We need a magnetically levitated turbomolecular pump for the people who build etch and deposition tools. Their wafers can't stand oil, so no oil or grease anywhere inside. The pump should move at least 450 L/s of nitrogen with its inlet guarded against a dropped M3 screw, and get below 1×10⁻⁷ mbar with the backing pump holding 1 mbar. It will see chlorine and fluorine compounds; dry nitrogen is on hand for purging. Customers bake the inlet at 120 °C. If the mains fails, the rotor has to come down without damage. If it ever seizes at speed, nothing may leave the housing and the pump must stay on the chamber.

It hangs upright under the chamber on a JIS B 2290 VG150 flange: 235 mm outside, eight M10 bolts on a 210 mm circle. Backing line is KF40, purge KF10, water two female G1/4 threads at 2 L/min, 5 to 25 °C and 3 bar. Hoses can pull down on any port with 200 N. On the bench it stands on M8 screw-in feet. Our separate controller gives the motor 60 V and 400 W. Its two cables take MIL-DTL-26482 square-flange receptacles: shell 14 with 12 contacts for the drive, shell 20 with 41 for the bearings.

Keep it under 400 mm from the floor to the inlet face, inside a 360 mm circle with all its ports, and under 35 kg so two people can lift it. We'd make about 500 a year. This is a premium product: uptime matters more than price, but don't pay for precision where it does nothing.

---

**What the chamber asks of the rotor**

- Gas: the blade annulus, radius 46 to 88 mm, is 177 cm². Nitrogen arrives at about 11.8 L/s per cm², so 2,090 L/s. Just over a fifth must be kept, after the loss in an inlet screen.
- Outlet: at 1 mbar a nitrogen molecule flies only about 0.07 mm between collisions.
- Weight: the rotor assembly is estimated at 4 kg, so 39 N on the axial bearing.
- Seizure: I assume a stop in 3 ms. With an estimated 0.0086 kg m² at 3,665 rad/s, that is 10.5 kN m.
- Heat: up to 400 W must reach the water.

**Fitting a spindle into 400 mm**

1. *A bell-shaped rotor over a fixed column.* The column holds motor and radial bearings and rises 141 mm above the base's top face, inside the rotor. A spindle below the rotor would be easier to cool, but adds about 140 mm to a pump that is already 357 mm high. That breaks the limit.

2. *35,000 rpm.* The blade tips run at 322 m/s, not far below nitrogen's most probable speed of about 420 m/s. The skirt's hoop stress is 2,810 kg/m³ × (246 m/s)² = 170 MPa; I estimate a peak of 225 MPa in the bell. Forged 7075-T6 yields at 420 MPa or more in sections up to 100 mm, so the bell is rough-turned before it is hardened. Yield, creep and fatigue at 120 °C are still to be worked out. At 45,000 rpm the peak would grow 1.65 times to about 370 MPa, too close for a hot rotor.

**Getting from free molecules to 1 mbar**

3. *Eight rotor blade rows, then a drag stage.* Blade angles fall from 40° through 30° to 20°, trading speed for compression. More blade rows alone lose, because blades stop working where molecules mostly hit each other. So the plain skirt turns inside six spiral grooves, 5 mm deep. The 0.8 mm running gap loses 0.2 to spin growth, 0.15 to a landing and about 0.16 to 100 K of heat, which leaves 0.29 mm.

4. *One-piece rotor, split stators.* Milling from one forging avoids joints between blade discs. At least 4 mm between blades at the root lets a cutter in. The seven stator rows must then enter from the sides as half discs. The five lower rows are sheet with bent-up blades. The two upper rows can't be: their blades are about 18 mm long on a 13 mm root pitch, so flat blanks would overlap. Those are milled.

5. *A nested stack.* Spacer rings pinch the stator rims. The casing presses them through an O-ring squeezed 0.5 mm. Baking 100 K above room temperature makes the aluminium stack grow about 0.13 mm more than the steel casing. The top ring's lip has 0.3 mm of room for it; the other 0.17 mm must cover the tolerances, not yet added up.

**Holding a rotor that touches nothing**

6. *Five actively controlled axes.* Permanent-magnet rings would save coils on the radial axes, but give almost no damping. I use two rings of four electromagnets, 74 mm apart, and two ring magnets either side of a thrust disc. At 2 A, 110 turns across 0.4 mm give 0.69 T; two 126 mm² poles, 22.5° either side of the axis, then pull 44 N. The upper axial magnet should lift 49 N steadily and 220 N briefly, an estimate to be tested. Magnets and sensors use 32 of the 41 contacts.

7. *Dry landing bearings.* Ceramic-ball bearings, without grease, catch the shaft after 0.15 mm sideways or 0.2 mm lengthways. The magnet gaps are 0.4 mm and the blades' axial gaps 1 mm, so the bearings touch first.

8. *Nitrogen round the coils.* Purge gas enters below the column, rises past the shaft and leaves through the 1 mm gap under the bell. This should keep process gas off copper and laminations; the flow it takes isn't worked out yet.

**Heat, gas and a crash**

9. *A water pipe in a groove.* Drilled water ways would put wet aluminium and plugs beside the vacuum. One bent 304 pipe, 10 × 1.5 mm, lies 3 mm deep in the base's underside. At 2 L/min, 400 W warms the water by 3 K. Rotor and most facing parts are black, since the rotor loses heat mainly by radiation.

10. *Surfaces.* The casing is 304. Aluminium parts in process gas carry electroless nickel; seals are FKM.

11. *A planned path for the torque.* The drag stator's eight M6 screws shear first: 8 × 20.1 mm² × 420 MPa × 83 mm = 5.6 kN m. It then turns inside the closed casing. Four hardened 8 mm pins join base and casing; at 10.5 kN m each takes 23.6 kN, or 470 MPa in shear. Together they bear 15 kN m. Eight A2-70 inlet bolts hold about 20 kN m.

**Making 500 a year**

- Casing: turned rings and tube, TIG-welded from inside; seal faces turned afterwards.
- Rotor: forged, turned, five-axis milled, plated, overspeed-tested. Epoxy in two grooves balances it, so the plating stays whole.
- Base, column, drag stator: turned billet, then milled. Casting tools don't pay here, and pores leak.
- Upper stator halves milled; lower ones stamped and bent.
- Spacers, ports, legs, sockets, yokes: turned. Shaft and thrust disc are also hardened at the landing faces and ground.
- Cores and targets: laser-cut electrical steel, bonded. Coils: wound.
- Bought: frameless motor, landing bearings, axial sensor, receptacles, pins, screws, O-rings.

**Assembly, from the inside out**

1. Weld the casing and outlet; braze the sockets to the pipe.
2. Wire and stack cores and motor stator, lower the hot column over them, cast them in epoxy, add the upper landing bearing.
3. Shrink the upper targets and collars on the shaft, bond the motor magnet, shrink on the lower ones, then shrink and screw on the rotor. Balance with disc and nut.
4. Press the pins into the base; bolt column and drag stator to it; lower the rotor in.
5. From below, fit upper magnet with landing pair, thrust disc, nut, spacer and lower magnet.
6. Solder and fit the receptacles; fit ports, bottom cover, pipe and legs.
7. Slide in stator halves from the sides, a spacer over each pair.
8. Lay the O-rings of stack and casing; lower and bolt the casing; fit the screen; test.

**Check against the brief**

- 450 L/s with screen: not shown yet; estimated 470, or 600 without it, a margin of only 4%. The blades must reach about 570 without it: to be calculated before release, then tested. Holes of 2.5 mm on a 3 mm pitch leave 63% open, or 61% of the whole 150 mm bore. In 0.5 mm sheet they pass about 83% of what enters them, so the screen passes 0.61 × 0.83 = 0.51. The bore is as large as the blade annulus and receives the same 2,090 L/s: 1/S = 1/600 + (1/0.51 − 1)/2,090 gives S = 470 L/s.
- M3 screw: met, with or without a head. Holes of 3.5 mm would stop the 5.5 mm head but let a headless screw through end-on; the screen's 2.5 mm holes are 0.5 mm smaller than its thread.
- Below 1×10⁻⁷ mbar: estimated compression of 2×10⁷ gives 5×10⁻⁸ from 1 mbar; outgassing has to be added, and the sum tested.
- No oil or grease: met; the landing bearings are dry, and nothing else touches the rotor.
- Chlorine and fluorine: materials chosen for them; life to be tested.
- 120 °C inlet bake: the stack has room to grow, tolerances aside; to be tested on the whole pump.
- Mains failure: the landing gaps are right; landings from full speed to be tested.
- Seizure: pins and inlet bolts hold 10.5 kN m by calculation; casing welds and containment to be tested.
- Flanges, water threads, receptacles, M8 feet: met; 235 mm outside, eight 12 mm holes on 210 mm; KF rims of 55 and 30 mm; 12 and 41 contacts; sockets tapped G1/4, legs M8.
- Water at 2 L/min and 3 bar: pressure met, 0.7 MPa in the pipe's wall; heat flow from base to pipe to be calculated, then tested.
- 60 V, 400 W: met by the motor's rating.
- 200 N on ports: met, if the hose pulls less than 36 mm past the water socket. The water pipe is worst, 200 N × 40.5 mm over 74.6 mm³ = 109 MPa at its clamp, against about 205 MPa yield.
- Height: met, 357 mm, as long as the screw-in feet add less than 43. Circle: met, 317 mm over the water sockets. Mass: met, 31 kg.
- Cost: not costed.
- Uptime: not shown; service interval and number of landings need life tests.

**Trade-offs and open points**

- The first bending mode is estimated at 680 to 740 Hz against 583 Hz running speed, a modest margin. It stays open until calculated in full; a lower mode needs a stiffer shaft.
- The rotor's shrink fit stays tight over only about 11 of its 20 mm when hot and at speed; six screws back it up. Whether the rotor stays centred must be calculated.
- Only 2.5 mm of metal separates the exhaust channel from the large receptacle's bore.
- In a crash the pins will dent the aluminium base. The chamber must take the torque, through A2-70 bolts; the buyer has yet to confirm both. The legs carry only weight.

design.py (build123d, millimetres) builds the pieces and their assembly, and ends with product, the parts list, where each made piece names the folder of its shop programs. Its other words: bodies: what moves as one, the first standing still; joins: how the copies of a body hold; joints: a tree, each at 0 in the pose drawn; flexible: thin and springy; order: each copy with the way it comes from, and how far; show: about six seconds of the product at work; in_place: wound, tied or threaded where it sits; yearly: how many are made in a year; spec: the ratings, loads, sizes and flows of such a product; harnesses: wires and cables with their ends, holds and runs, cut to length. Part 1 of 2:

FILE: design.py
"""Magnetically levitated turbomolecular pump: 600 L/s, 35,000 rpm, eight blade rows and a drag stage."""
from collections import namedtuple
from itertools import accumulate
from math import ceil, cos, radians, sin, tan

from build123d import *


Ring = namedtuple("Ring", "radius count start")  # a circle of holes
Stage = namedtuple("Stage", "hub_r angle blade_t rotor_h rotor_blades stator_h stator_blades rim_t")
Core = namedtuple("Core", "length poles start pole_w coil_build outside_r")
Port = namedtuple("Port", "azimuth flat z bore seal screws thread")
Shell = namedtuple("Shell", "flange barrel rear length pins")
UP, DOWN = (Align.CENTER, Align.CENTER, Align.MIN), (Align.CENTER, Align.CENTER, Align.MAX)

# Fits, threads and seals
EDGE, SLIP, SHRINK = 0.5, 0.04, 0.045  # edge break; play of spigots and interference of the cores, on the radius
PITCH = {3: 0.5, 4: 0.7, 5: 0.8, 6: 1, 8: 1.25, 10: 1.5}
TAP_DRILL = {3: 2.5, 4: 3.3, 5: 4.2, 6: 5, 8: 6.8, 10: 8.5}
TAP_DEPTH = {3: 7, 4: 10, 5: 12, 6: 14, 8: 14, 10: 21}
CLEAR = {3: 3.4, 4: 4.5, 5: 5.5, 6: 6.6, 10: 12}
GLAND = {1.5: (2.1, 1.15), 2: (2.7, 1.5), 3: (4, 2.3), 4: (5, 3)}  # O-ring cord: width and depth of its groove
INLET_SEAL, CASING_SEAL, BOTTOM_SEAL = (176, 4), (200, 3), (115, 3)  # bore, cord

# Base; its top face, the deck, is the datum of all heights inside the pump
LEG_H, LEG_AF, LEG_STUD, LEG_RELIEF, LEGS = 32, 19, 18, (3.9, 3), Ring(100, 4, -22.5)
BASE_R, BASE_H = 120, 68
DECK = LEG_H + BASE_H
RIDGE_R, RIDGE_H = 93, 4  # centres the drag stator inside and the casing outside
CHANNEL_R0, CHANNEL_R1, CHANNEL_Z, SUMP_ARC, SUMP_W = 60, 77, -22, 24, 16  # exhaust ring and its drop to the outlet
SEAT_R, ROOM_R, ROOM_Z = 48, 55, -26  # column seat and wiring room
OUTLET = Port(22.5, 115, -40, 31, (34, 2), Ring(24, 4, 45), 4)
PURGE = Port(-152, 116, -31, 8, (18, 2), Ring(21, 3, -90), 4)
POWER = Port(-82.5, 117, -40, 21.5, (22, 1.5), Ring(16.25, 4, 45), 3)
SIGNAL = Port(-52.5, 117, -40, 31, (31, 1.5), Ring(20.8, 4, 45), 3)
PORT_ENDS = {OUTLET: CHANNEL_R0 + 2, PURGE: SEAT_R + 2, POWER: SEAT_R + 2, SIGNAL: SEAT_R + 2}
POWER_SHELL = Shell(28.6, 22.2, 20.9, 17, {Ring(5.6, 8, 67.5): 1, Ring(2.3, 4, 45): 1.6})  # MIL-DTL-26482 square flange, 14-12
SIGNAL_SHELL = Shell(36.5, 31.8, 30.5, 17, {Ring(9, 20, 90): 1, Ring(6.2, 14, 90): 1, Ring(3.2, 7, 90): 1})  # the same, 20-41
SHELL_T, SHELL_TAIL = 2.5, 9
PIN_LETTERS = "ABCDEFGHJKLMNPRSTUVWXYZabcdefghijkmnpqrst"  # clockwise from the key, the outer ring first
BOTTOM_R, BOTTOM_T, DISH_H, DISH_T, BOTTOM_SCREWS = 73, 6, 20, 4, Ring(67, 6, OUTLET.azimuth + 30)

# Ports: ISO 2861 flanges (outside, recess, hub)
KF40, KF10, KF_RIM, KF_RECESS, KF_TAPER = (55, 41.2, 44.5), (30, 12.2, 14), 3, 2.5, 15
PORT_T, PURGE_L, PURGE_D, PURGE_BORE = 4, 27, 50, 10
OUTLET_L, OUTLET_WELD = 30, 6
OUTLET_D, OUTLET_TUBE, OUTLET_HUB = 56, 36.5, 9

# Water cooling
PIPE_D, PIPE_WALL, PIPE_SUNK, PIPE_Y, PIPE_END = 10, 1.5, 3, 53, 125
LOOP_R, LOOP_BEND_R, LOOP_ANGLE = 80, 20, 35
LOOP_SLANT = ((LOOP_R + LOOP_BEND_R) * cos(radians(LOOP_ANGLE)) - LOOP_BEND_R - PIPE_Y) / sin(radians(LOOP_ANGLE))
LOOP_LEAD = PIPE_END - (LOOP_R + LOOP_BEND_R) * sin(radians(LOOP_ANGLE)) - LOOP_SLANT * cos(radians(LOOP_ANGLE))
SOCKET_AF, SOCKET_L, SOCKET_NOSE, SOCKET_LAP = 17, 28, (14, 3), 7
G14_D, G14_PITCH, G14_CORE, G14_DEPTH, G14_DRILLED = 13.16, 1.337, 11.8, 12, 17  # G1/4 female
CLIP_T, CLIP_W, CLIP_END, CLIP_RISER, CLIP_REACH = 1.5, 12, 6, 7.5, 15
SADDLE_X, SADDLE_W, SADDLE_H, SADDLE_HEEL, SADDLE_STEP, SADDLE_REACH = 98, 15, 12, 7, 5.5, 11
SADDLE_PAD, SADDLE_RELIEF = 3, 0.5

# Casing; the inlet is JIS B 2290 VG150
CASING_R, CASING_BORE, FLANGE_H, WELD_LAP, CASING_SCREWS, WASHER_T = 101.5, 97.5, 26, 5, Ring(112, 8, 0), 1.6
PIN_D, PIN_L, SHEAR_PINS = 8, 40, Ring(111, 4, 67.5)  # they bear 15 kN m; a rotor that seizes in 3 ms gives 10.5
PIN_SEAT, PIN_HOLE, PIN_DEPTH = 7.97, 8.2, 21  # tight in the base, free in the casing
SHOULDER_Z, SHOULDER_ANGLE, NECK_R, SEAM_R = 208, 30, 83, 99
INLET_Z, INLET_R, INLET_T, INLET_BORE, INLET_BOLTS = 257, 117.5, 14, 75, Ring(105, 8, 0)
COVER_T, COVER_HOLE, COVER_WASHER_T, COVER_BOLTS = 2, 16, 2, INLET_BOLTS._replace(count=4)  # dust cover, off in use
SCREEN_R, SCREEN_T, SCREEN_Z, SCREEN_SCREWS = 84, 0.5, INLET_Z - 5, Ring(79, 4, 45)
MESH_D, MESH_WEB = 2.5, 0.5  # stops an M3 screw, even a headless one end-on

# Blank labels: radius, arc and height, then the azimuth and level of each one's lower left corner
LABELS = {"Rating": ((BASE_R, 33.5, 40), [(-136.5, -55)]), "Serial": ((BASE_R, 27, 12), [(-131, 6)]),
          "Casing": ((CASING_R, 50, 60), [(-57, 77)]), "Caution": ((BASE_R, 36, 24), [(-38, -31), (42, -54)])}

# Blade stack and drag stage
TIP_R, BLADE_GAP, HUB_GAP, BLADE_LAND, RIM_R, SPACER_R, NEST, SPLIT_GAP = 88, 1, 1.5, 0.4, 93, 97, 2, 0.3
SHROUD_R, SPACER_STEP, BEAD_ROOM = TIP_R + BLADE_GAP, NEST + 0.5, 3.5
LOWER = Stage(70, 20, 1, 6, 30, 4, 36, 0.5)
MIDDLE = Stage(58, 30, 1.2, 9, 30, 7, 26, 0.8)
UPPER = Stage(46, 40, 1.2, 16, 20, 12, 24, 12)
STATOR_HUB, SHEET_RIM_R, SLIT = 2.5, RIM_R - 0.3, 0.8
STAGES = [LOWER] * 3 + [MIDDLE] * 2 + [UPPER] * 2
DRAG_L, DRAG_GAP, DRAG_STARTS, DRAG_LEAD, DRAG_LAND, DRAG_DEPTH = 62, 0.8, 6, 144, 5, 5
DRAG_SCREWS, DRAG_GRIP, DRAG_COUNTERBORE = Ring(83, 8, 0), 28, 11
LEVELS = list(accumulate((s.stator_h + s.rotor_h + 2 * BLADE_GAP for s in STAGES), initial=DRAG_L + LOWER.rotor_h + 3 * BLADE_GAP))
STACK_SEAL, STACK_LIP = (180, 2), 1.2  # the casing presses the stack through this O-ring, which takes up tolerance and heat growth
STACK_TOP, NECK_FOOT = LEVELS[-1] + GLAND[STACK_SEAL[1]][1], LEVELS[-1] - NEST
ROTOR_ROWS = [(LOWER, LEVELS[0] - BLADE_GAP - LOWER.rotor_h)] + [(s, z + s.stator_h + BLADE_GAP) for s, z in zip(STAGES, LEVELS)]
SKIRT_BORE, BELL_R, WEB_Z, WEB_T, WELL_R, HUB_SCREWS, HUB_WASHER_T = 64, 45, 146, 10, 28, Ring(12, 6, 30), 1
BOSS_R, BOSS_TOP = 18, WEB_Z + 20  # its top stands clear of the web's stress, and stays tight on the spigot at full speed and 120 C
BALANCE_DEPTH, SKIRT_GROOVE, WELL_GROOVE = 1.5, (4, 9), (192, 197)  # epoxy weights lie in these grooves, so balancing leaves the plating whole

# Column, radial bearings and motor
COLUMN_R, COLUMN_TOP, COLUMN_NOSE_R, COLUMN_FOOT = BELL_R - 1, 141, 35, -12  # the purge leaves through the narrow gap to the bell
COLUMN_FLANGE_R, COLUMN_FLANGE_T, COLUMN_SCREWS = 59, 10, Ring(54, 6, 15)
CORE_R, YOKE_R, COIL_R0, COIL_R1, CORE_ROOF, LINER = 36, 30.5, 20, 29, 127, 0.1
POLE_LINER, CORE_STOP_R = 0.2, 33.5  # room for the poles' epoxy insulation; shoulder that the stacked cores come against
COLUMN_BORE, POTTING_Z, KEY_R, KEY_Z = CORE_R - SHRINK, -3, CORE_R + 1, (0, 3)
TARGET_R, MAGNET_GAP, WIRE_WAYS, WIRE_WAY_D, NOTCH_DEPTH = 17, 0.4, Ring(34.5, 4, 45), 5, 4
WAY_AZIMUTHS = range(WIRE_WAYS.start, 360, 360 // WIRE_WAYS.count)
HEAD_ROOM_R = 18.5  # the resin's bore round the shaft's head
MAGNET, SENSOR = Core(18, 8, 22.5, 7, 4, CORE_R), Core(4, 4, 0, 6, 2.5, COLUMN_BORE + 0.025)
MAGNET_Z, SENSOR_Z, MOTOR_Z = (26, 100), (6, 120), 63  # middle planes
MOTOR_L, MOTOR_ENDS, MOTOR_BORE = 28, 8, 26  # the brittle magnet slides on the shaft with 0.05 of play, and is bonded
CORE_TOP = SENSOR_Z[1] + SENSOR.length / 2
SENSOR_SPACER_L = MAGNET_Z[0] - SENSOR_Z[0] - (MAGNET.length + SENSOR.length) / 2
MOTOR_SPACER_L = MOTOR_Z - MAGNET_Z[0] - (MOTOR_L + MAGNET.length) / 2
SENSOR_SPACER_Z = SENSOR_Z[0] + SENSOR.length / 2, MAGNET_Z[1] + MAGNET.length / 2
MOTOR_SPACER_Z = MAGNET_Z[0] + MAGNET.length / 2, MOTOR_Z + MOTOR_L / 2
HOOP_R, HOOP_T, HOOP_ARC, TAB_ARC, TAB_L = 35.1, 0.8, 358, 7.5, 1.5  # these spacers are rolled from sheet
TARGET_L, SENSOR_TARGET_L, MOTOR_ROTOR_L, COLLAR_L, LONG_COLLAR_L = 20, 8, 30, 6, 12
UPPER_BEARING, LOWER_BEARING = (35, 55, 10), (15, 28, 7)  # touchdown bearings: bore, outside, width
TOUCH_GAP, END_FLOAT, RETAINER_T, COUNTERSINK = 0.15, 0.2, 3, 6.72
NIP = 0.2  # the outer rings stand out of their seats, so that the retainers clamp them
UPPER_SEAT_Z = COLUMN_TOP + NIP - UPPER_BEARING[2]
UPPER_RETAINER_SCREWS, LOWER_RETAINER_SCREWS = Ring(31, 3, 30), Ring(18.5, 3, 30)

# Axial bearing and shaft
YOKE_TOP, AXIAL_R, AXIAL_BORE, UPPER_YOKE_H, LOWER_YOKE_H = -8, 45, 10.5, 28, 22
AXIAL_COIL_R0, AXIAL_COIL_R1, AXIAL_COIL_H = 15, 26, 11
YOKE_SCREWS, YOKE_COUNTERBORE, LEAD_HOLE, LEAD_HOLE_D = Ring(40, 4, 75), (8, 5), Ring(24, 1, -45), 3.5
WIRE_SLOTS, WIRE_SLOT_W = WIRE_WAYS._replace(radius=36.5), 10  # open to the rim: the yoke comes off with the harness in place
BAY_R, BAY_DEPTH = 26.5, 15  # at the top the slots reach further in, so that the bundles leave the resin in an easy bend
DISC_R, DISC_T, HUB_R, NUT_L, NUT_AF, NUT_FLATS, NUT_THREAD = 30, 6, 9.5, 20, 17, 7, 13
DISC_Z = YOKE_TOP - UPPER_YOKE_H - MAGNET_GAP - DISC_T
YOKE_GAP, YOKE_BOTTOM = DISC_T + 2 * MAGNET_GAP, DISC_Z - MAGNET_GAP - LOWER_YOKE_H
AXIAL_COIL_Z = DISC_Z - MAGNET_GAP - AXIAL_COIL_H, YOKE_TOP - UPPER_YOKE_H + AXIAL_COIL_H  # floors of the coil grooves
PAIR_SEAT, PAIR_TOP = UPPER_YOKE_H + NIP - 2 * LOWER_BEARING[2], YOKE_TOP + NIP
JOURNAL_Z, STOP_Z = PAIR_TOP - 2 * LOWER_BEARING[2] - END_FLOAT, PAIR_TOP + END_FLOAT
SHAFT_R, SHAFT_SHRINK, SPIGOT_R, SPIGOT_L, STUB_R, STUB_L, CENTRE_D = 12.96, 0.015, 6, 21, 5, 11, 3
SPIGOT_SHRINK, DISC_PLAY = 0.017, 0.003  # on the radius; both seats are ground to match their bores
RELIEF_R, RELIEF_Z = 3.2, (DISC_Z - 2, DISC_Z + 1)  # behind the M8 x 1 thread
SEAT_Z, HEAD_Z = SENSOR_Z[0] - SENSOR_TARGET_L / 2 - COLLAR_L, SENSOR_Z[1] + SENSOR_TARGET_L / 2
SHAFT_SEATS = [(STUB_R - DISC_PLAY, RELIEF_Z[1], JOURNAL_Z), (LOWER_BEARING[0] / 2 - TOUCH_GAP, JOURNAL_Z, STOP_Z),  # radius, from, to
               (SHAFT_R + SHAFT_SHRINK, SEAT_Z, HEAD_Z), (UPPER_BEARING[0] / 2 - TOUCH_GAP, HEAD_Z, WEB_Z), (SPIGOT_R + SPIGOT_SHRINK, WEB_Z, WEB_Z + SPIGOT_L)]
HOLDER_R, HOLDER_T, HOLDER_SCREWS, PROBE_L, PROBE_GAP = 22, 7, Ring(17, 3, 30), 16, 0.5
PROBE_Z = DISC_Z - NUT_L - PROBE_GAP

# Wiring: PTFE wire and sleeves, PEEK braid and ties, sleeved solder joints washed free of flux
MAGNET_WAY, SENSOR_WAY, MOTOR_WAY = LEAD_HOLE.start, 45, -135  # each harness has a wire way of its own
NOTCH_R, WINDOW_R, LACING_R = 33.8, 27.5, 31.4  # leads run down the cores' notches or between their coils, and round behind the coils' ends
GAP_R, WIRE_EDGE = (AXIAL_R + ROOM_R) / 2, 1.5  # the bundles pass between the yokes and the base; chamfer of the edges there
SPREAD = 12  # degrees by which magnet and sensor bundles keep to either side of the large receptacle's bore
MOUNT_L, MOUNT_W, MOUNT_H, MOUNT_FLOOR, MOUNT_SEAT, TIE_SLOT = 13, 8, 7.2, 1.5, 5.5, (3, 1.4)
LOOP_Z, TURN_R, BIGHT_R = YOKE_BOTTOM - MOUNT_SEAT - 3, 29, 38  # the slack lies under the lower yoke: one turn round the probe holder, and two bights
TIES = {"sensor tie": Ring(BIGHT_R, 1, 2), "first tie": Ring(TURN_R, 1, 60), "second tie": Ring(TURN_R, 1, 180), "motor tie": Ring(BIGHT_R, 1, -118)}
EARTH_SCREW, LUG_T, EARTH_WASHER_T = Ring(40, 1, -168), 0.8, 1

# Pins and colours: the magnets take one half of the large receptacle and the sensors the other
DIRECTIONS = ["X+", "Y+", "X-", "Y-"]
MAGNET_PINS = {"lower X+": ("LM", "brown"), "lower X-": ("NP", "red"), "lower Y+": ("RS", "orange"), "lower Y-": ("TU", "yellow"), "Z+": ("rs", "black"),
               "upper X+": ("VW", "green"), "upper X-": ("fg", "blue"), "upper Y+": ("hi", "violet"), "upper Y-": ("jk", "grey"), "Z-": ("tm", "pink")}
SENSOR_PINS = {"lower": "HJdcK", "upper": "DCYZB", "Z": "EF"}
BRIDGE = [("OSC+", "red", "X+ coil.1", "Y- coil.1"), ("X", "white", "X+ coil.2", "X- coil.1"),
          ("OSC-", "black", "Y+ coil.2", "X- coil.2"), ("Y", "yellow", "Y+ coil.1", "Y- coil.2")]
HALL_CORES = {"+5V": "red", "0V": "black", "Hall U": "brown", "Hall V": "orange", "Hall W": "yellow", "NTC 1": "blue", "NTC 2": "white", "Hall screen": "bare"}


def polar(radius, azimuth, z=0):
    return [radius * cos(radians(azimuth)), radius * sin(radians(azimuth)), z]


def around(ring, z=0):
    return [Rot(0, 0, ring.start + 360 / ring.count * i) * Pos(ring.radius, 0, z) for i in range(ring.count)]


def under(ring, z=0):
    return [place * Rot(180, 0, 0) for place in around(ring, z)]


def on_flat(port):
    """A port's place on the base: z points outward, y up."""
    return Rot(0, 0, port.azimuth) * Pos(port.flat, 0, port.z) * Plane.YZ.location


def on_poles(core, planes):
    return [place * Plane.YZ.location for z in planes for place in around(Ring(COIL_R0, core.poles, core.start), z)]


def by_pipe(places):
    """Screws beside the cooling pipe: x points at the pipe."""
    return [Rot(0, 0, OUTLET.azimuth) * Pos(0, 0, -BASE_H) * place * Rot(180, 0, 0) for place in places]


CLIPS = by_pipe(place * Rot(0, 0, 180) for place in around(Ring(LOOP_R + CLIP_REACH, 4, 0))[1:])
SADDLES = by_pipe(Pos(SADDLE_X, side * (PIPE_Y - SADDLE_REACH)) * Rot(0, 0, side * 90) for side in (-1, 1))
MOUNTS = [place for ring in TIES.values() for place in under(ring)]


def section(*corners):
    """Half section of a turned piece. A corner is (r, z), or (r, z, chamfer or fillet, size)."""
    with BuildSketch(Plane.XZ) as sketch:
        Polygon(*[corner[:2] for corner in corners], align=None)
        for r, z, blend, size in (corner for corner in corners if len(corner) > 2):
            blend(sketch.vertices().sort_by_distance((r, z))[0], size)
    return sketch.sketch


def band(r0, r1, z0, z1):
    return section((r0, z0), (r1, z0), (r1, z1), (r0, z1))


def drill(places, d, depth):
    with Locations(*places):
        Cylinder(d / 2, depth, align=DOWN, mode=Mode.SUBTRACT)


def tap(places, size):
    drill(places, size, TAP_DEPTH[size])
    drill(places, TAP_DRILL[size], TAP_DEPTH[size] + 3 * PITCH[size])


def gland(place, seal):
    """Cuts the face groove of an O-ring."""
    width, depth = GLAND[seal[1]]
    with BuildSketch(place) as groove:
        Circle((sum(seal) + width) / 2)
        Circle((sum(seal) - width) / 2, mode=Mode.SUBTRACT)
    extrude(groove.sketch, -depth, mode=Mode.SUBTRACT)


def hexagon(across, z0, z1, mode=Mode.ADD):
    with BuildSketch(Plane.XY.offset(z0)) as outline:
        RegularPolygon(across / 2, 6, major_radius=False)
    extrude(outline.sketch, z1 - z0, mode=mode)


def hex_corners(across, z0, z1):
    """The turned outline that chamfers a hexagon's corners at both ends."""
    land, reach = across / 2 - 0.2, 0.6 * across
    return (land, z0), (reach, z0 + across / 20), (reach, z1 - across / 20), (land, z1)


def sleeve(r0, r1, length):
    with BuildPart() as piece:
        revolve(band(r0, r1, 0, length))
    return piece.part


# ---------------------------------------------------------------- casing
def on_shoulder(r):
    return r, SHOULDER_Z + (CASING_R - r) * tan(radians(SHOULDER_ANGLE))


def flange_section(stock=0):
    """With stock, as turned before the casing is welded."""
    bore = CASING_BORE - stock
    return section((bore, -stock, chamfer, EDGE + 2 * stock), (BASE_R, -stock, chamfer, EDGE + stock), (BASE_R, FLANGE_H, chamfer, 1),
                   (CASING_R + SLIP, FLANGE_H), (CASING_R + SLIP, FLANGE_H - WELD_LAP), (bore, FLANGE_H - WELD_LAP))


def make_casing_flange():
    with BuildPart() as flange:
        revolve(flange_section())
        drill(around(CASING_SCREWS, FLANGE_H), CLEAR[6], FLANGE_H)
        drill(under(SHEAR_PINS), PIN_HOLE, PIN_DEPTH)
    return flange.part


def make_casing_tube():
    with BuildPart() as tube:
        revolve(section((CASING_BORE, FLANGE_H - WELD_LAP), (CASING_R, FLANGE_H - WELD_LAP, chamfer, EDGE), on_shoulder(CASING_R), on_shoulder(SEAM_R),
                        (SEAM_R, NECK_FOOT), (CASING_BORE, NECK_FOOT)))
    return tube.part


def neck_section(stock=0):
    """The recess in its lower end centres the top spacer and presses its O-ring. With stock, as turned before welding."""
    back, face, recess, floor = INLET_Z - INLET_T, INLET_Z + stock, RIM_R + SLIP - stock, STACK_TOP - stock
    return section((SHROUD_R + stock, floor), (recess, floor), (recess, NECK_FOOT), (SEAM_R - SLIP, NECK_FOOT, chamfer, 0.3),
                   on_shoulder(SEAM_R - SLIP), on_shoulder(NECK_R), (NECK_R, back), (INLET_R, back, chamfer, EDGE), (INLET_R, face, chamfer, EDGE + stock),
                   (SCREEN_R + 0.5, face), (SCREEN_R + 0.5, SCREEN_Z), (INLET_BORE, SCREEN_Z), (INLET_BORE, STACK_TOP + SHROUD_R - INLET_BORE))


def make_inlet_neck():
    with BuildPart() as neck:
        revolve(neck_section())
        gland(Pos(0, 0, INLET_Z), INLET_SEAL)
        drill(around(INLET_BOLTS, INLET_Z), CLEAR[10], INLET_T)
        tap(around(SCREEN_SCREWS, SCREEN_Z), 3)
    return neck.part


def mesh_cells():
    pitch, rows = MESH_D + MESH_WEB, range(-30, 31)
    cells = [Vector(i * pitch * cos(radians(30)), (j + i % 2 / 2) * pitch) for i in rows for j in rows]
    return [cell for cell in cells if cell.length < INLET_BORE - MESH_D / 2]


def make_inlet_screen():
    with BuildPart() as screen:
        Cylinder(SCREEN_R, SCREEN_T, align=UP)
        with Locations(*mesh_cells()):
            Hole(MESH_D / 2)
        drill(around(SCREEN_SCREWS, SCREEN_T), CLEAR[3], SCREEN_T)
    return screen.part


def make_shipping_cover():
    with BuildPart() as cover:
        Cylinder(INLET_R, COVER_T, align=UP)
        drill(around(COVER_BOLTS, COVER_T), COVER_HOLE, COVER_T)  # steel rings in them take the bolts' force
    return cover.part


# ---------------------------------------------------------------- base, ports and cooling
def pipe_path():
    with BuildLine() as path:
        leg = Line((PIPE_END, -PIPE_Y), (PIPE_END - LOOP_LEAD, -PIPE_Y))
        for radius, angle, run in ((LOOP_BEND_R, LOOP_ANGLE, LOOP_SLANT), (LOOP_R, -180 - 2 * LOOP_ANGLE, LOOP_SLANT), (LOOP_BEND_R, LOOP_ANGLE, LOOP_LEAD)):
            bend = JernArc(leg @ 1, leg % 1, radius, angle)
            leg = Line(bend @ 1, bend @ 1 + (bend % 1) * run)
    return path.wire()


def make_cooling_pipe(hollow=True):
    with BuildPart() as pipe:
        with BuildSketch(Plane((PIPE_END, -PIPE_Y, 0), x_dir=(0, 0, -1), z_dir=(1, 0, 0))):
            Circle(PIPE_D / 2)
            if hollow:
                Circle(PIPE_D / 2 - PIPE_WALL, mode=Mode.SUBTRACT)
        sweep(path=pipe_path())
    return pipe.part


PIPE_PLACE = Rot(0, 0, OUTLET.azimuth) * Pos(0, 0, PIPE_SUNK - BASE_H - PIPE_D / 2)


def base_section():
    return section((ROOM_R, -BASE_H, chamfer, EDGE), (BASE_R, -BASE_H, chamfer, EDGE), (BASE_R, 0, chamfer, EDGE), (CASING_BORE - SLIP, 0),
                   (CASING_BORE - SLIP, RIDGE_H, chamfer, EDGE), (RIDGE_R, RIDGE_H, chamfer, EDGE), (RIDGE_R, 0), (SEAT_R, 0, chamfer, EDGE),
                   (SEAT_R, ROOM_Z, chamfer, WIRE_EDGE), (ROOM_R, ROOM_Z))


def make_base():
    with BuildPart() as base:
        revolve(base_section())
        revolve(band(CHANNEL_R0, CHANNEL_R1, CHANNEL_Z, 0), mode=Mode.SUBTRACT)
        with BuildSketch(Plane.XY.offset(OUTLET.z)):
            with BuildLine(mode=Mode.PRIVATE) as sump:
                CenterArc((0, 0), (CHANNEL_R0 + CHANNEL_R1) / 2, OUTLET.azimuth - SUMP_ARC / 2, SUMP_ARC)
            SlotArc(sump.edge(), SUMP_W)
        extrude(amount=-OUTLET.z, dir=(0, 0, 1), mode=Mode.SUBTRACT)
        gland(Pos(), CASING_SEAL)
        add(PIPE_PLACE * make_cooling_pipe(hollow=False), mode=Mode.SUBTRACT)
        for port, end in PORT_ENDS.items():
            face = on_flat(port)
            with Locations(face):
                Box(BASE_R, 2 * BASE_H, BASE_R - port.flat + 1, align=UP, mode=Mode.SUBTRACT)
            drill([face], port.bore, port.flat - end)
            gland(face, port.seal)
            tap([face * place for place in around(port.screws)], port.thread)
        tap(around(CASING_SCREWS) + around(DRAG_SCREWS), 6)
        tap(around(COLUMN_SCREWS) + under(BOTTOM_SCREWS, -BASE_H), 5)
        tap(under(LEGS, -BASE_H), 10)
        drill(around(SHEAR_PINS), PIN_SEAT, PIN_DEPTH)
        drill(around(SHEAR_PINS), PIN_D - 0.2, PIN_DEPTH + 2)
        tap(CLIPS + SADDLES, 4)
    return base.part


def bottom_section():
    inside = ROOM_R - 3
    return section((0, -DISH_H), (inside + DISH_T, -DISH_H, chamfer, 2), (inside + DISH_T, -BOTTOM_T), (BOTTOM_R, -BOTTOM_T, chamfer, EDGE), (BOTTOM_R, 0),
                   (ROOM_R - 0.1, 0), (ROOM_R - 0.1, 2, chamfer, EDGE), (inside, 2, chamfer, WIRE_EDGE), (inside, DISH_T - DISH_H, fillet, 2), (0, DISH_T - DISH_H))


def make_bottom_cover():
    with BuildPart() as cover:
        revolve(bottom_section())
        gland(Pos(), BOTTOM_SEAL)
        drill(around(BOTTOM_SCREWS), CLEAR[5], BOTTOM_T)
    return cover.part


def leg_section():
    root, thread, top = LEG_RELIEF[0], LEG_H + LEG_RELIEF[1], LEG_H + LEG_STUD
    return section((0, 0), *hex_corners(LEG_AF, 0, LEG_H), (root, LEG_H), (root, thread), (5, thread), (5, top, chamfer, 1), (0, top))


def make_leg():
    with BuildPart() as leg:  # M10 stud with a relief
        hexagon(LEG_AF, 0, LEG_H + LEG_STUD)
        revolve(leg_section(), mode=Mode.INTERSECT)
        tap([Rot(180, 0, 0)], 8)  # for a foot or a frame; the inlet's bolts take a crash, the legs only the weight
    return leg.part


def kf_corners(size, face):
    """A KF flange from its hub, over the 15 degree back and the seal face, to the floor of the centring recess."""
    rim, recess, hub = (d / 2 for d in size)
    return (hub, face - KF_RIM - (rim - hub) * tan(radians(KF_TAPER))), (rim, face - KF_RIM), (rim, face), (recess, face), (recess, face - KF_RECESS)


def make_purge_port():
    with BuildPart() as port:  # KF10
        revolve(section((PURGE_BORE / 2, 0), (PURGE_D / 2, 0), (PURGE_D / 2, PORT_T, chamfer, EDGE), (KF10[2] / 2, PORT_T),
                        *kf_corners(KF10, PURGE_L), (PURGE_BORE / 2, PURGE_L - KF_RECESS)))
        drill(around(PURGE.screws, PORT_T), CLEAR[4], PORT_T)
    return port.part


def make_outlet_flange():
    bore, socket = OUTLET.bore / 2 + 1.5, OUTLET_TUBE / 2 + SLIP
    with BuildPart() as flange:  # KF40
        revolve(section((bore, -OUTLET_WELD), (socket, -OUTLET_WELD), (socket, -OUTLET_HUB), (KF40[2] / 2, -OUTLET_HUB), *kf_corners(KF40, 0), (bore, -KF_RECESS)))
    return flange.part


def make_outlet_stub():
    bore, end = OUTLET.bore / 2, OUTLET_L - OUTLET_WELD
    with BuildPart() as stub:  # the rounded lip carries the inside weld
        revolve(section((bore, 0), (OUTLET_D / 2, 0), (OUTLET_D / 2, PORT_T), (OUTLET_TUBE / 2, PORT_T), (OUTLET_TUBE / 2, end, chamfer, 0.3), (bore, end, fillet, 1.5)))
        drill(around(OUTLET.screws, PORT_T), CLEAR[4], PORT_T)
    return stub.part


def socket_section():
    nose, neck = SOCKET_NOSE[0] / 2, SOCKET_NOSE[1]
    return section((0, 0), (nose, 0, chamfer, EDGE), (nose, neck), *hex_corners(SOCKET_AF, neck, SOCKET_L), (0, SOCKET_L))


def make_water_socket():
    with BuildPart() as socket:
        hexagon(SOCKET_AF, 0, SOCKET_L)
        revolve(socket_section(), mode=Mode.INTERSECT)
        Hole(PIPE_D / 2 - PIPE_WALL)
        drill([Rot(180, 0, 0)], PIPE_D + 0.1, SOCKET_LAP)
        drill([Pos(0, 0, SOCKET_L)], G14_D, G14_DEPTH)
        drill([Pos(0, 0, SOCKET_L)], G14_CORE, G14_DRILLED)
    return socket.part


def make_pipe_clip():
    rise, toe = PIPE_D - PIPE_SUNK, CLIP_REACH + CLIP_END
    with BuildPart() as clip:
        extrude(section((-CLIP_END, 0), (CLIP_RISER + CLIP_T, 0, fillet, 2 * CLIP_T), (CLIP_RISER + CLIP_T, rise, fillet, CLIP_T), (toe, rise),
                        (toe, rise + CLIP_T), (CLIP_RISER, rise + CLIP_T, fillet, 2 * CLIP_T), (CLIP_RISER, CLIP_T, fillet, CLIP_T), (-CLIP_END, CLIP_T)),
                CLIP_W / 2, both=True)
        Hole(CLEAR[4] / 2)
    return clip.part


def make_pipe_saddle():
    rise, toe, pad = PIPE_D - PIPE_SUNK, SADDLE_REACH + PIPE_D / 2, SADDLE_PAD - SADDLE_HEEL
    with BuildPart() as saddle:  # a strap clamp on its heel pad and the pipe; takes the pull of the hoses
        extrude(section((-SADDLE_HEEL, 0), (pad, 0), (pad, SADDLE_RELIEF), (SADDLE_STEP, SADDLE_RELIEF), (SADDLE_STEP, rise), (toe, rise),
                        (toe, SADDLE_H), (-SADDLE_HEEL, SADDLE_H)), SADDLE_W / 2, both=True)
        Hole(CLEAR[4] / 2)
    return saddle.part


# ---------------------------------------------------------------- pumping stages
def blade_row(stage, height, count, r0, r1, lean):
    """Flat radial blades with a land on both edges; with lean 1 their upper edges lead counter-clockwise."""
    slope, half = tan(radians(stage.angle)), stage.blade_t / 2 / sin(radians(stage.angle))
    heel, nose = height / 2 / slope - half, (height / 2 - BLADE_LAND) / slope + half
    corners = (-nose, BLADE_LAND), (-nose, 0), (-heel, 0), (nose, height - BLADE_LAND), (nose, height), (heel, height)
    with BuildPart() as row:
        with BuildPart(mode=Mode.PRIVATE) as blade:
            with BuildSketch(Plane.YZ):
                Polygon(*[(lean * y, z) for y, z in corners], align=None)
            extrude(amount=r1 + 1)
            add(Rot(0, 0, 180) * sleeve(r0, r1, height), mode=Mode.INTERSECT)
        with PolarLocations(0, count):
            add(blade.part)
    return row.part


def bell_section():
    top = LEVELS[-1] - BLADE_GAP
    step1, step2 = (LEVELS[STAGES.index(stage)] - BLADE_GAP for stage in (MIDDLE, UPPER))
    return section((SKIRT_BORE, 0, chamfer, EDGE), (LOWER.hub_r, 0, chamfer, EDGE), (LOWER.hub_r, step1), (MIDDLE.hub_r, step1), (MIDDLE.hub_r, step2),
                   (UPPER.hub_r, step2), (UPPER.hub_r, top), (WELL_R, top, chamfer, 1), (WELL_R, WEB_Z + WEB_T, fillet, 4), (BOSS_R, WEB_Z + WEB_T, fillet, 4),
                   (BOSS_R, BOSS_TOP), (SPIGOT_R, BOSS_TOP), (SPIGOT_R, WEB_Z, chamfer, EDGE), (BELL_R - 9, WEB_Z, fillet, 3),
                   (BELL_R, WEB_Z - 13, fillet, 8), (BELL_R, step1 - 6, fillet, 8), (SKIRT_BORE, step1 - 6 - SKIRT_BORE + BELL_R, fillet, 8))


def make_rotor():
    with BuildPart() as rotor:  # turns clockwise seen from the inlet; at full speed the bell bears 225 MPa and grows 0.2 on the radius
        revolve(bell_section())
        for r, heights in ((SKIRT_BORE, SKIRT_GROOVE), (WELL_R, WELL_GROOVE)):
            revolve(band(r - 1, r + BALANCE_DEPTH, *heights), mode=Mode.SUBTRACT)
        for stage, z in ROTOR_ROWS:
            with Locations((0, 0, z)):
                add(blade_row(stage, stage.rotor_h, stage.rotor_blades, stage.hub_r - 1, TIP_R, lean=-1))
        drill(around(HUB_SCREWS, BOSS_TOP), CLEAR[5], BOSS_TOP - WEB_Z)
    return rotor.part


def stator_rim(bore):
    return section((bore, 0), (RIM_R, 0), (RIM_R, UPPER.rim_t, chamfer, EDGE), (bore, UPPER.rim_t))


def make_upper_stator():
    hub = UPPER.hub_r + HUB_GAP
    with BuildPart() as half:
        revolve(band(hub, hub + STATOR_HUB, 0, UPPER.rim_t))
        revolve(stator_rim(SHROUD_R))
        add(Rot(0, 0, 180 / UPPER.stator_blades) * blade_row(UPPER, UPPER.stator_h, UPPER.stator_blades, hub + 1, RIM_R - 1, lean=1))
        split(bisect_by=Plane.ZX.offset(SPLIT_GAP / 2))  # between two blades
    return half.part


def sheet_blades(stage):
    """Span, chord and places of the blades of a sheet stator half; x runs from a blade's bend to its free edge."""
    root, pitch = stage.hub_r + HUB_GAP + STATOR_HUB + SLIT, 360 / stage.stator_blades
    places = around(Ring((root + TIP_R) / 2, stage.stator_blades, pitch / 2))[:stage.stator_blades // 2]
    return TIP_R - root, round(2 * root * tan(radians(pitch / 2)) - 4), [place * Rot(0, 0, 90) for place in places]


def sheet_stator(stage):
    span, chord, places = sheet_blades(stage)
    t, angle = stage.rim_t, radians(stage.angle)
    leg = chord + 0.6 * t * angle  # the outside of a bend stretches
    x, z = leg * cos(angle) - chord / 2, leg * sin(angle)
    blade = section((-chord / 2 - SLIT, 0), (-chord / 2, 0, fillet, 2 * t), (x, z), (x - t * sin(angle), z + t * cos(angle)),
                    (-chord / 2 - t * tan(angle / 2), t, fillet, t), (-chord / 2 - SLIT, t))
    with BuildPart() as half:  # each blade is slit on three sides and bent up, against the slope of the rotor's
        revolve(band(stage.hub_r + HUB_GAP, SHEET_RIM_R, 0, t))
        split(bisect_by=Plane.ZX.offset(SPLIT_GAP / 2))
        with Locations(*places):
            Box(chord + 2 * SLIT, span + 2 * SLIT, t, align=UP, mode=Mode.SUBTRACT)
        extrude([place * blade.face() for place in places], span / 2, both=True)
    return half.part


def make_middle_stator():
    return sheet_stator(MIDDLE)


def make_lower_stator():
    return sheet_stator(LOWER)


def spacer(stage):
    """Its skirt centres a pair of stator halves and nests on the ring below; its shoulder pinches their rims."""
    top = stage.stator_h + stage.rotor_h + 2 * BLADE_GAP
    with BuildPart() as ring:
        revolve(section((RIM_R + SLIP, -NEST, chamfer, EDGE), (SPACER_R, -NEST), (SPACER_R, top - SPACER_STEP, chamfer, BEAD_ROOM), (RIM_R, top - SPACER_STEP),
                        (RIM_R, top, chamfer, 0.3), (SHROUD_R, top), (SHROUD_R, stage.rim_t), (RIM_R + SLIP, stage.rim_t)))
    return ring.part


def make_upper_spacer():
    return spacer(UPPER)


def make_middle_spacer():
    return spacer(MIDDLE)


def make_lower_spacer():
    return spacer(LOWER)


def make_top_spacer():
    top = LEVELS[-1] - LEVELS[-2]
    with BuildPart() as ring:  # its lip keeps the O-ring from the blades, and stops the stack from lifting
        add(spacer(UPPER))
        revolve(band(SHROUD_R, STACK_SEAL[0] / 2, top, top + STACK_LIP))
    return ring.part


def drag_section():
    bore = LOWER.hub_r + DRAG_GAP
    return section((bore, 0), (RIDGE_R - SLIP, 0, chamfer, EDGE), (RIDGE_R - SLIP, LEVELS[0]), (SHROUD_R, LEVELS[0]), (SHROUD_R, DRAG_L), (bore, DRAG_L))


def make_drag_stator():
    width, bore = DRAG_LEAD / DRAG_STARTS - DRAG_LAND, LOWER.hub_r + DRAG_GAP
    with BuildPart() as groove:  # right-handed, so that the skirt sweeps the gas downward
        with BuildLine():
            Helix(DRAG_LEAD, DRAG_L + width + 2, bore, center=(0, 0, -1))
        sweep(band(bore - 1, bore + DRAG_DEPTH, -1 - width, -1), is_frenet=True)
    with BuildPart() as stator:
        revolve(drag_section())
        with PolarLocations(0, DRAG_STARTS):
            add(groove.part, mode=Mode.SUBTRACT)
        drill(around(DRAG_SCREWS, DRAG_L), CLEAR[6], DRAG_L)
        drill(around(DRAG_SCREWS, DRAG_L), DRAG_COUNTERBORE, DRAG_L - DRAG_GRIP)
    return stator.part


# ---------------------------------------------------------------- spindle
def make_column():
    seat_r, seat_z = UPPER_BEARING[1] / 2, UPPER_SEAT_Z
    with BuildPart() as column:
        revolve(section((AXIAL_R + SLIP, COLUMN_FOOT), (SEAT_R - SLIP, COLUMN_FOOT, chamfer, EDGE), (SEAT_R - SLIP, 0), (COLUMN_FLANGE_R, 0),
                        (COLUMN_FLANGE_R, COLUMN_FLANGE_T, chamfer, EDGE), (COLUMN_R, COLUMN_FLANGE_T, fillet, 3), (COLUMN_R, seat_z),
                        (COLUMN_NOSE_R, COLUMN_TOP), (seat_r, COLUMN_TOP, chamfer, EDGE), (seat_r, seat_z), (seat_r - 2.5, seat_z), (seat_r - 2.5, CORE_ROOF),
                        (CORE_STOP_R, CORE_ROOF, fillet, 1), (CORE_STOP_R, CORE_TOP), (COLUMN_BORE, CORE_TOP), (COLUMN_BORE, YOKE_TOP, chamfer, EDGE),
                        (AXIAL_R + SLIP, YOKE_TOP)))
        revolve(band(YOKE_R, KEY_R, *KEY_Z), mode=Mode.SUBTRACT)
        drill(around(COLUMN_SCREWS, COLUMN_FLANGE_T), CLEAR[5], COLUMN_FLANGE_T)
        tap(around(UPPER_RETAINER_SCREWS, COLUMN_TOP), 3)
        tap(under(YOKE_SCREWS, YOKE_TOP), 4)
    return column.part


def laminated_core(core):
    with BuildPart() as stack:
        with BuildSketch():
            Circle(core.outside_r)
            Circle(YOKE_R, mode=Mode.SUBTRACT)
            with PolarLocations(YOKE_R / 2, core.poles, core.start):
                Rectangle(YOKE_R + 1, core.pole_w)
            Circle(TARGET_R + MAGNET_GAP, mode=Mode.SUBTRACT)
            with Locations(*around(WIRE_WAYS)):  # notches for the leads
                Rectangle(NOTCH_DEPTH, WIRE_WAY_D, mode=Mode.SUBTRACT)
        extrude(amount=core.length / 2, both=True)
    return stack.part


def pole_coil(core, hollow=True):
    with BuildPart() as coil:  # drawn as one with the 0.25 aramid paper that it is wound on
        with BuildSketch():
            RectangleRounded(core.pole_w + 2 * core.coil_build, core.length + 2 * core.coil_build, core.coil_build)
            if hollow:
                RectangleRounded(core.pole_w + 2 * POLE_LINER, core.length + 2 * POLE_LINER, 0.3, mode=Mode.SUBTRACT)
        extrude(amount=COIL_R1 - COIL_R0)
    return coil.part


def make_magnet_core():
    return laminated_core(MAGNET)


def make_sensor_core():
    return laminated_core(SENSOR)


def make_magnet_coil():
    return pole_coil(MAGNET)


def make_sensor_coil():
    return pole_coil(SENSOR)


def core_spacer(length):
    with BuildPart() as hoop:  # its edges space two cores and its tabs, in their notches, line them up
        revolve(band(HOOP_R, HOOP_R + HOOP_T, 0, length), revolution_arc=HOOP_ARC)
        for azimuth in WAY_AZIMUTHS:
            revolve(Rot(0, 0, azimuth - TAB_ARC / 2) * band(HOOP_R, HOOP_R + HOOP_T, -TAB_L, length + TAB_L), revolution_arc=TAB_ARC)
    return hoop.part


def make_sensor_spacer():
    return core_spacer(SENSOR_SPACER_L)


def make_motor_spacer():
    return core_spacer(MOTOR_SPACER_L)


def make_potting():
    bore = TARGET_R + MAGNET_GAP
    with BuildPart() as resin:  # poured round a mandrel; its rib in the column's groove holds the cores, however warm the column gets
        revolve(section((bore, POTTING_Z), (COLUMN_BORE, POTTING_Z), (COLUMN_BORE, CORE_TOP), (CORE_STOP_R, CORE_TOP), (CORE_STOP_R, CORE_ROOF, fillet, 1),
                        (HEAD_ROOM_R, CORE_ROOF), (HEAD_ROOM_R, CORE_TOP), (bore, CORE_TOP)))
        revolve(band(YOKE_R, KEY_R, *KEY_Z))
        for length, levels in ((SENSOR_SPACER_L, SENSOR_SPACER_Z), (MOTOR_SPACER_L, MOTOR_SPACER_Z)):
            add([Pos(0, 0, z - TAB_L) for z in levels] * sleeve(HOOP_R, CORE_R, length + 2 * TAB_L), mode=Mode.SUBTRACT)
        for core, planes in ((MAGNET, MAGNET_Z), (SENSOR, SENSOR_Z)):
            add([Pos(0, 0, z) for z in planes] * laminated_core(core), mode=Mode.SUBTRACT)
            add(on_poles(core, planes) * pole_coil(core, hollow=False), mode=Mode.SUBTRACT)
        add(Pos(0, 0, MOTOR_Z) * make_motor_stator(), mode=Mode.SUBTRACT)
        with Locations(*around(WIRE_WAYS, KEY_Z[1])):
            Box(NOTCH_DEPTH, WIRE_WAY_D, CORE_TOP - KEY_Z[1], align=UP, mode=Mode.SUBTRACT)
    return resin.part


def retainer(bearing, screws):
    with BuildPart() as ring:  # bears on the outer ring only
        revolve(band(bearing[1] / 2 - 2, screws.radius + 4.5, 0, RETAINER_T))
        with Locations(*around(screws, RETAINER_T)):
            CounterSinkHole(CLEAR[3] / 2, COUNTERSINK / 2, counter_sink_angle=90)
    return ring.part


def make_upper_retainer():
    return retainer(UPPER_BEARING, UPPER_RETAINER_SCREWS)


def make_lower_retainer():
    return retainer(LOWER_BEARING, LOWER_RETAINER_SCREWS)


def upper_yoke_section(stock=0):
    """With stock, as turned before the pole face and the bearing seat are ground."""
    seat_r, edge = LOWER_BEARING[1] / 2 - stock, (chamfer, EDGE + stock)
    return section((AXIAL_BORE, -stock), (AXIAL_R, -stock, *edge), (AXIAL_R, UPPER_YOKE_H, chamfer, EDGE), (seat_r, UPPER_YOKE_H, *edge),
                   (seat_r, PAIR_SEAT + stock), (AXIAL_BORE, PAIR_SEAT + stock))


def make_upper_yoke():
    with BuildPart() as yoke:
        revolve(upper_yoke_section())
        revolve(band(AXIAL_COIL_R0, AXIAL_COIL_R1, 0, AXIAL_COIL_H), mode=Mode.SUBTRACT)
        for r, depth in ((WIRE_SLOTS.radius, UPPER_YOKE_H), (BAY_R, BAY_DEPTH)):
            with BuildSketch(Plane.XY.offset(UPPER_YOKE_H)):
                with PolarLocations(0, WIRE_SLOTS.count, WIRE_SLOTS.start):
                    SlotCenterPoint((AXIAL_R, 0), (r, 0), WIRE_SLOT_W)
            extrude(amount=-depth, mode=Mode.SUBTRACT)
        drill(under(YOKE_SCREWS), CLEAR[4], UPPER_YOKE_H)
        drill(under(LEAD_HOLE), LEAD_HOLE_D, UPPER_YOKE_H)
        tap(around(LOWER_RETAINER_SCREWS, UPPER_YOKE_H), 3)
    return yoke.part


def lower_yoke_section(stock=0):
    return section((AXIAL_BORE, -LOWER_YOKE_H), (AXIAL_R, -LOWER_YOKE_H, chamfer, EDGE), (AXIAL_R, stock, chamfer, EDGE + stock), (AXIAL_BORE, stock))


def make_lower_yoke():
    with BuildPart() as yoke:
        revolve(lower_yoke_section())
        revolve(band(AXIAL_COIL_R0, AXIAL_COIL_R1, -AXIAL_COIL_H, 0), mode=Mode.SUBTRACT)
        drill(around(YOKE_SCREWS), CLEAR[4], LOWER_YOKE_H)
        drill(under(YOKE_SCREWS, -LOWER_YOKE_H), *YOKE_COUNTERBORE)
        drill(around(LEAD_HOLE), LEAD_HOLE_D, LOWER_YOKE_H)
        tap(Pos(0, 0, -LOWER_YOKE_H) * (under(HOLDER_SCREWS) + under(EARTH_SCREW) + MOUNTS), 3)
    return yoke.part


def yoke_spacer_section(stock=0):
    bore, edge = DISC_R + 1, (chamfer, WIRE_EDGE + stock)
    return section((bore, -stock), (AXIAL_R, -stock, *edge), (AXIAL_R, YOKE_GAP + stock, *edge), (bore, YOKE_GAP + stock))


def make_yoke_spacer():
    with BuildPart() as ring:  # it is the floor of the wire slots, and keeps the wires from the thrust disc
        revolve(yoke_spacer_section())
        drill(under(YOKE_SCREWS), CLEAR[4], YOKE_GAP)
    return ring.part


def make_axial_coil():
    return sleeve(AXIAL_COIL_R0 + LINER, AXIAL_COIL_R1 - LINER, AXIAL_COIL_H - 0.5)


def make_probe_holder():
    with BuildPart() as holder:  # tapped M8 x 1
        revolve(section((4, -HOLDER_T), (HOLDER_R, -HOLDER_T, chamfer, EDGE), (HOLDER_R, 0), (AXIAL_BORE - 0.1, 0), (AXIAL_BORE - 0.1, 1.5), (4, 1.5)))
        drill(around(HOLDER_SCREWS), CLEAR[3], HOLDER_T)
    return holder.part


def shaft_section(stock=0):
    """With stock, as turned before its seats, journals and shoulders are ground."""
    stub, journal, seat, head, spigot = (r + stock for r, _, _ in SHAFT_SEATS)
    end, disc, stop, hub, top = DISC_Z - STUB_L, JOURNAL_Z - stock, STOP_Z - stock, WEB_Z + stock, WEB_Z + SPIGOT_L
    edge, centre = (chamfer, EDGE + stock), CENTRE_D / 2 / tan(radians(30))
    return section((0, end + centre), (CENTRE_D / 2, end), (4, end, chamfer, 0.8), (4, RELIEF_Z[0]), (RELIEF_R, RELIEF_Z[0]),
                   (RELIEF_R, RELIEF_Z[1]), (stub, RELIEF_Z[1]), (stub, disc), (journal, disc), (journal, stop), (HUB_R, stop), (HUB_R, SEAT_Z),
                   (seat, SEAT_Z, *edge), (seat, HEAD_Z), (head, HEAD_Z), (head, hub, chamfer, EDGE + 2 * stock), (spigot, hub), (spigot, top, *edge),
                   (CENTRE_D / 2, top), (0, top - centre))


def make_shaft():
    with BuildPart() as shaft:
        revolve(shaft_section())
        tap(around(HUB_SCREWS, WEB_Z), 5)
    return shaft.part


def make_magnet_target():
    return sleeve(SHAFT_R, TARGET_R, TARGET_L)


def make_sensor_target():
    return sleeve(SHAFT_R, TARGET_R, SENSOR_TARGET_L)


def make_collar():
    return sleeve(SHAFT_R, TARGET_R, COLLAR_L)


def make_long_collar():
    return sleeve(SHAFT_R, TARGET_R, LONG_COLLAR_L)

def disc_section(stock=0):
    bore, top = STUB_R - stock, JOURNAL_Z - DISC_Z + stock
    return section((bore, -stock), (DISC_R, -stock), (DISC_R, DISC_T + stock), (HUB_R, DISC_T + stock), (HUB_R, top), (bore, top, chamfer, EDGE + 2 * stock))


def make_thrust_disc():
    with BuildPart() as disc:  # its hub is the upward stop under the touchdown pair
        revolve(disc_section())
    return disc.part


def make_shaft_nut():
    with BuildPart() as nut:  # M8 x 1; its closed end is the axial sensor's target
        revolve(section((0, -NUT_L), (HUB_R, -NUT_L, chamfer, EDGE), (HUB_R, 0, chamfer, EDGE), (0, 0)))
        drill([Pos()], 8, NUT_THREAD)
        drill([Pos()], 7, NUT_THREAD + 3)
        with Locations(*around(Ring(NUT_AF, 2, 0), -NUT_L)):
            Box(NUT_AF, NUT_AF, NUT_FLATS, align=UP, mode=Mode.SUBTRACT)
    return nut.part


# ---------------------------------------------------------------- bought parts
def make_cap_screw(d, length, vented=False):
    head, key = {3: (5.5, 2.5), 4: (7, 3), 5: (8.5, 4), 6: (10, 5)}[d]
    with BuildPart() as screw:
        revolve(section((0, -length), (d / 2, -length, chamfer, d / 10), (d / 2, 0), (head / 2, 0), (head / 2, d, chamfer, d / 10), (0, d)))
        hexagon(key, 0.45 * d, d, Mode.SUBTRACT)
        if vented:  # for blind holes that process gas reaches
            Hole(0.4)
    return screw.part


def make_retainer_screw():
    with BuildPart() as screw:
        revolve(section((0, -8), (1.5, -8, chamfer, 0.3), (1.5, 1.5 - COUNTERSINK / 2), (COUNTERSINK / 2, 0), (0, 0)))
        hexagon(2, -1.3, 0, Mode.SUBTRACT)
    return screw.part


def make_hex_bolt(d, length, across, head):
    with BuildPart() as bolt:
        hexagon(across, -length, head)
        revolve(section((0, -length), (d / 2, -length, chamfer, EDGE), (d / 2, 0), *hex_corners(across, 0, head), (0, head)), mode=Mode.INTERSECT)
    return bolt.part


def make_hex_nut(d, across, height):
    with BuildPart() as nut:
        hexagon(across, 0, height)
        revolve(section((d / 2, 0), *hex_corners(across, 0, height), (d / 2, height)), mode=Mode.INTERSECT)
    return nut.part


def make_lock_washer(bore, outside, t):
    with BuildPart() as washer:  # as pressed flat
        revolve(band(bore / 2, outside / 2, 0, t))
        with Locations(((bore + outside) / 4, 0, t / 2)):
            Box(4, 0.3, 4 * t, rotation=(30, 0, 0), mode=Mode.SUBTRACT)
    return washer.part


def make_shear_pin():
    with BuildPart() as pin:
        revolve(section((0, 0), (PIN_D / 2, 0, chamfer, 0.8), (PIN_D / 2, PIN_L, chamfer, 0.8), (0, PIN_L)))
    return pin.part


def make_tie_mount():
    with BuildPart() as mount:  # the bundle lies along y in its saddle; the tie passes along x, over the screw's head
        Box(MOUNT_L, MOUNT_W, MOUNT_H, align=UP)
        fillet(mount.edges().filter_by(Axis.Z), 1.5)
        with Locations((0, 0, MOUNT_SEAT + MOUNT_W / 2)):
            Cylinder(MOUNT_W / 2, MOUNT_W, rotation=(90, 0, 0), mode=Mode.SUBTRACT)
        with Locations((0, 0, MOUNT_SEAT)):
            Box(MOUNT_L, *TIE_SLOT, mode=Mode.SUBTRACT)
        with Locations((0, 0, MOUNT_H)):
            CounterBoreHole(CLEAR[3] / 2, 3, MOUNT_H - MOUNT_FLOOR)
    return mount.part


def make_o_ring(bore, cord):
    with BuildPart() as ring:
        Torus((bore + cord) / 2, cord / 2)
    return ring.part


def make_touchdown_bearing(bore, outside, width):
    race = bore / 2 + (outside - bore) / 6
    with BuildPart() as bearing:
        revolve(band(bore / 2, outside / 2, 0, width))
        for z in (0, width - 1):
            revolve(band(race, race + (outside - bore) / 6, z, z + 1), mode=Mode.SUBTRACT)
    return bearing.part


def make_motor_stator():
    with BuildPart() as stator:
        revolve(band(TARGET_R + 1, CORE_R, -MOTOR_L / 2, MOTOR_L / 2))
        revolve(band(COIL_R0, YOKE_R, -MOTOR_L / 2 - MOTOR_ENDS, MOTOR_L / 2 + MOTOR_ENDS))
        with Locations(*around(WIRE_WAYS)):
            Box(NOTCH_DEPTH, WIRE_WAY_D, MOTOR_L, mode=Mode.SUBTRACT)
    return stator.part


def make_motor_rotor():
    return sleeve(MOTOR_BORE / 2, TARGET_R, MOTOR_ROTOR_L)


def make_axial_probe():
    with BuildPart() as probe:
        Cylinder(4, PROBE_L, align=DOWN)
    return probe.part


def make_receptacle(port, shell):
    with BuildPart() as receptacle:
        with BuildSketch():
            RectangleRounded(shell.flange, shell.flange, 3)
        extrude(amount=SHELL_T)
        revolve(section((0, -5), (shell.rear / 2, -5), (shell.rear / 2, 0), (shell.barrel / 2, 0), (shell.barrel / 2, shell.length, chamfer, EDGE),
                        (shell.barrel / 2 - 2, shell.length), (shell.barrel / 2 - 2, 5), (0, 5)))
        for ring, pin in shell.pins.items():
            with Locations(*around(ring, -SHELL_TAIL)):
                Cylinder(pin / 2, SHELL_TAIL + shell.length - 4, align=UP)
        with Locations(*around(Ring(shell.barrel / 2, 3, 30), shell.length - 3)):  # bayonet pins
            Cylinder(1, 3, rotation=(0, 90, 0))
        with Locations((0, shell.barrel / 2 - 2, 5)):  # polarising key
            Box(2, 2, shell.length - 6, align=UP)
        drill(around(port.screws, SHELL_T), 3.2, SHELL_T)
    return receptacle.part


def make_purge_cap():
    rim = KF10[0] / 2
    with BuildPart() as cap:  # its lip snaps behind the flange's rim
        revolve(section((0, 0), (rim, 0), (rim, -KF_RIM), (rim - 0.3, -KF_RIM - 0.3), (rim + 0.3, -5), (rim + 1.5, -5), (rim + 1.5, 1.5, fillet, 1), (0, 1.5)))
    return cap.part


def make_label(radius, arc, height):
    with BuildPart() as label:
        revolve(band(radius, radius + 0.2, 0, height), revolution_arc=arc)
    return label.part


def seated(seal):
    """An O-ring's place in its groove, where it is squeezed 23 to 25%; drawn round"""
    return Pos(0, 0, -GLAND[seal[1]][1] / 2)


if __name__ == "__main__":
    def level(z, azimuth=0):
        return Pos(0, 0, DECK + z) * Rot(0, 0, azimuth)

    def stacked(stage, turns=(0,)):
        return [level(z, 90 * i + turn) for i, (s, z) in enumerate(zip(STAGES, LEVELS)) if s == stage for turn in turns]

    def labels(kind):
        size, corners = LABELS[kind]
        return [level(z, azimuth) for azimuth, z in corners] * make_label(*size)

    face = {port: level(0) * on_flat(port) for port in PORT_ENDS}
    assembly = Compound(children=[
        level(0) * make_base(),  # Base-1
        *(around(LEGS) * make_leg()),  # Leg
        level(-BASE_H) * make_bottom_cover(),  # Bottom cover-1
        level(-BASE_H) * seated(BOTTOM_SEAL) * make_o_ring(*BOTTOM_SEAL),  # Bottom O-ring-1
        *(under(BOTTOM_SCREWS, LEG_H - BOTTOM_T) * make_cap_screw(5, 16)),  # Bottom screw
        level(0) * PIPE_PLACE * make_cooling_pipe(),  # Cooling pipe-1
        *([level(0) * PIPE_PLACE * Pos(PIPE_END - SOCKET_LAP, y) * Plane.YZ.location for y in (-PIPE_Y, PIPE_Y)] * make_water_socket()),  # Water socket
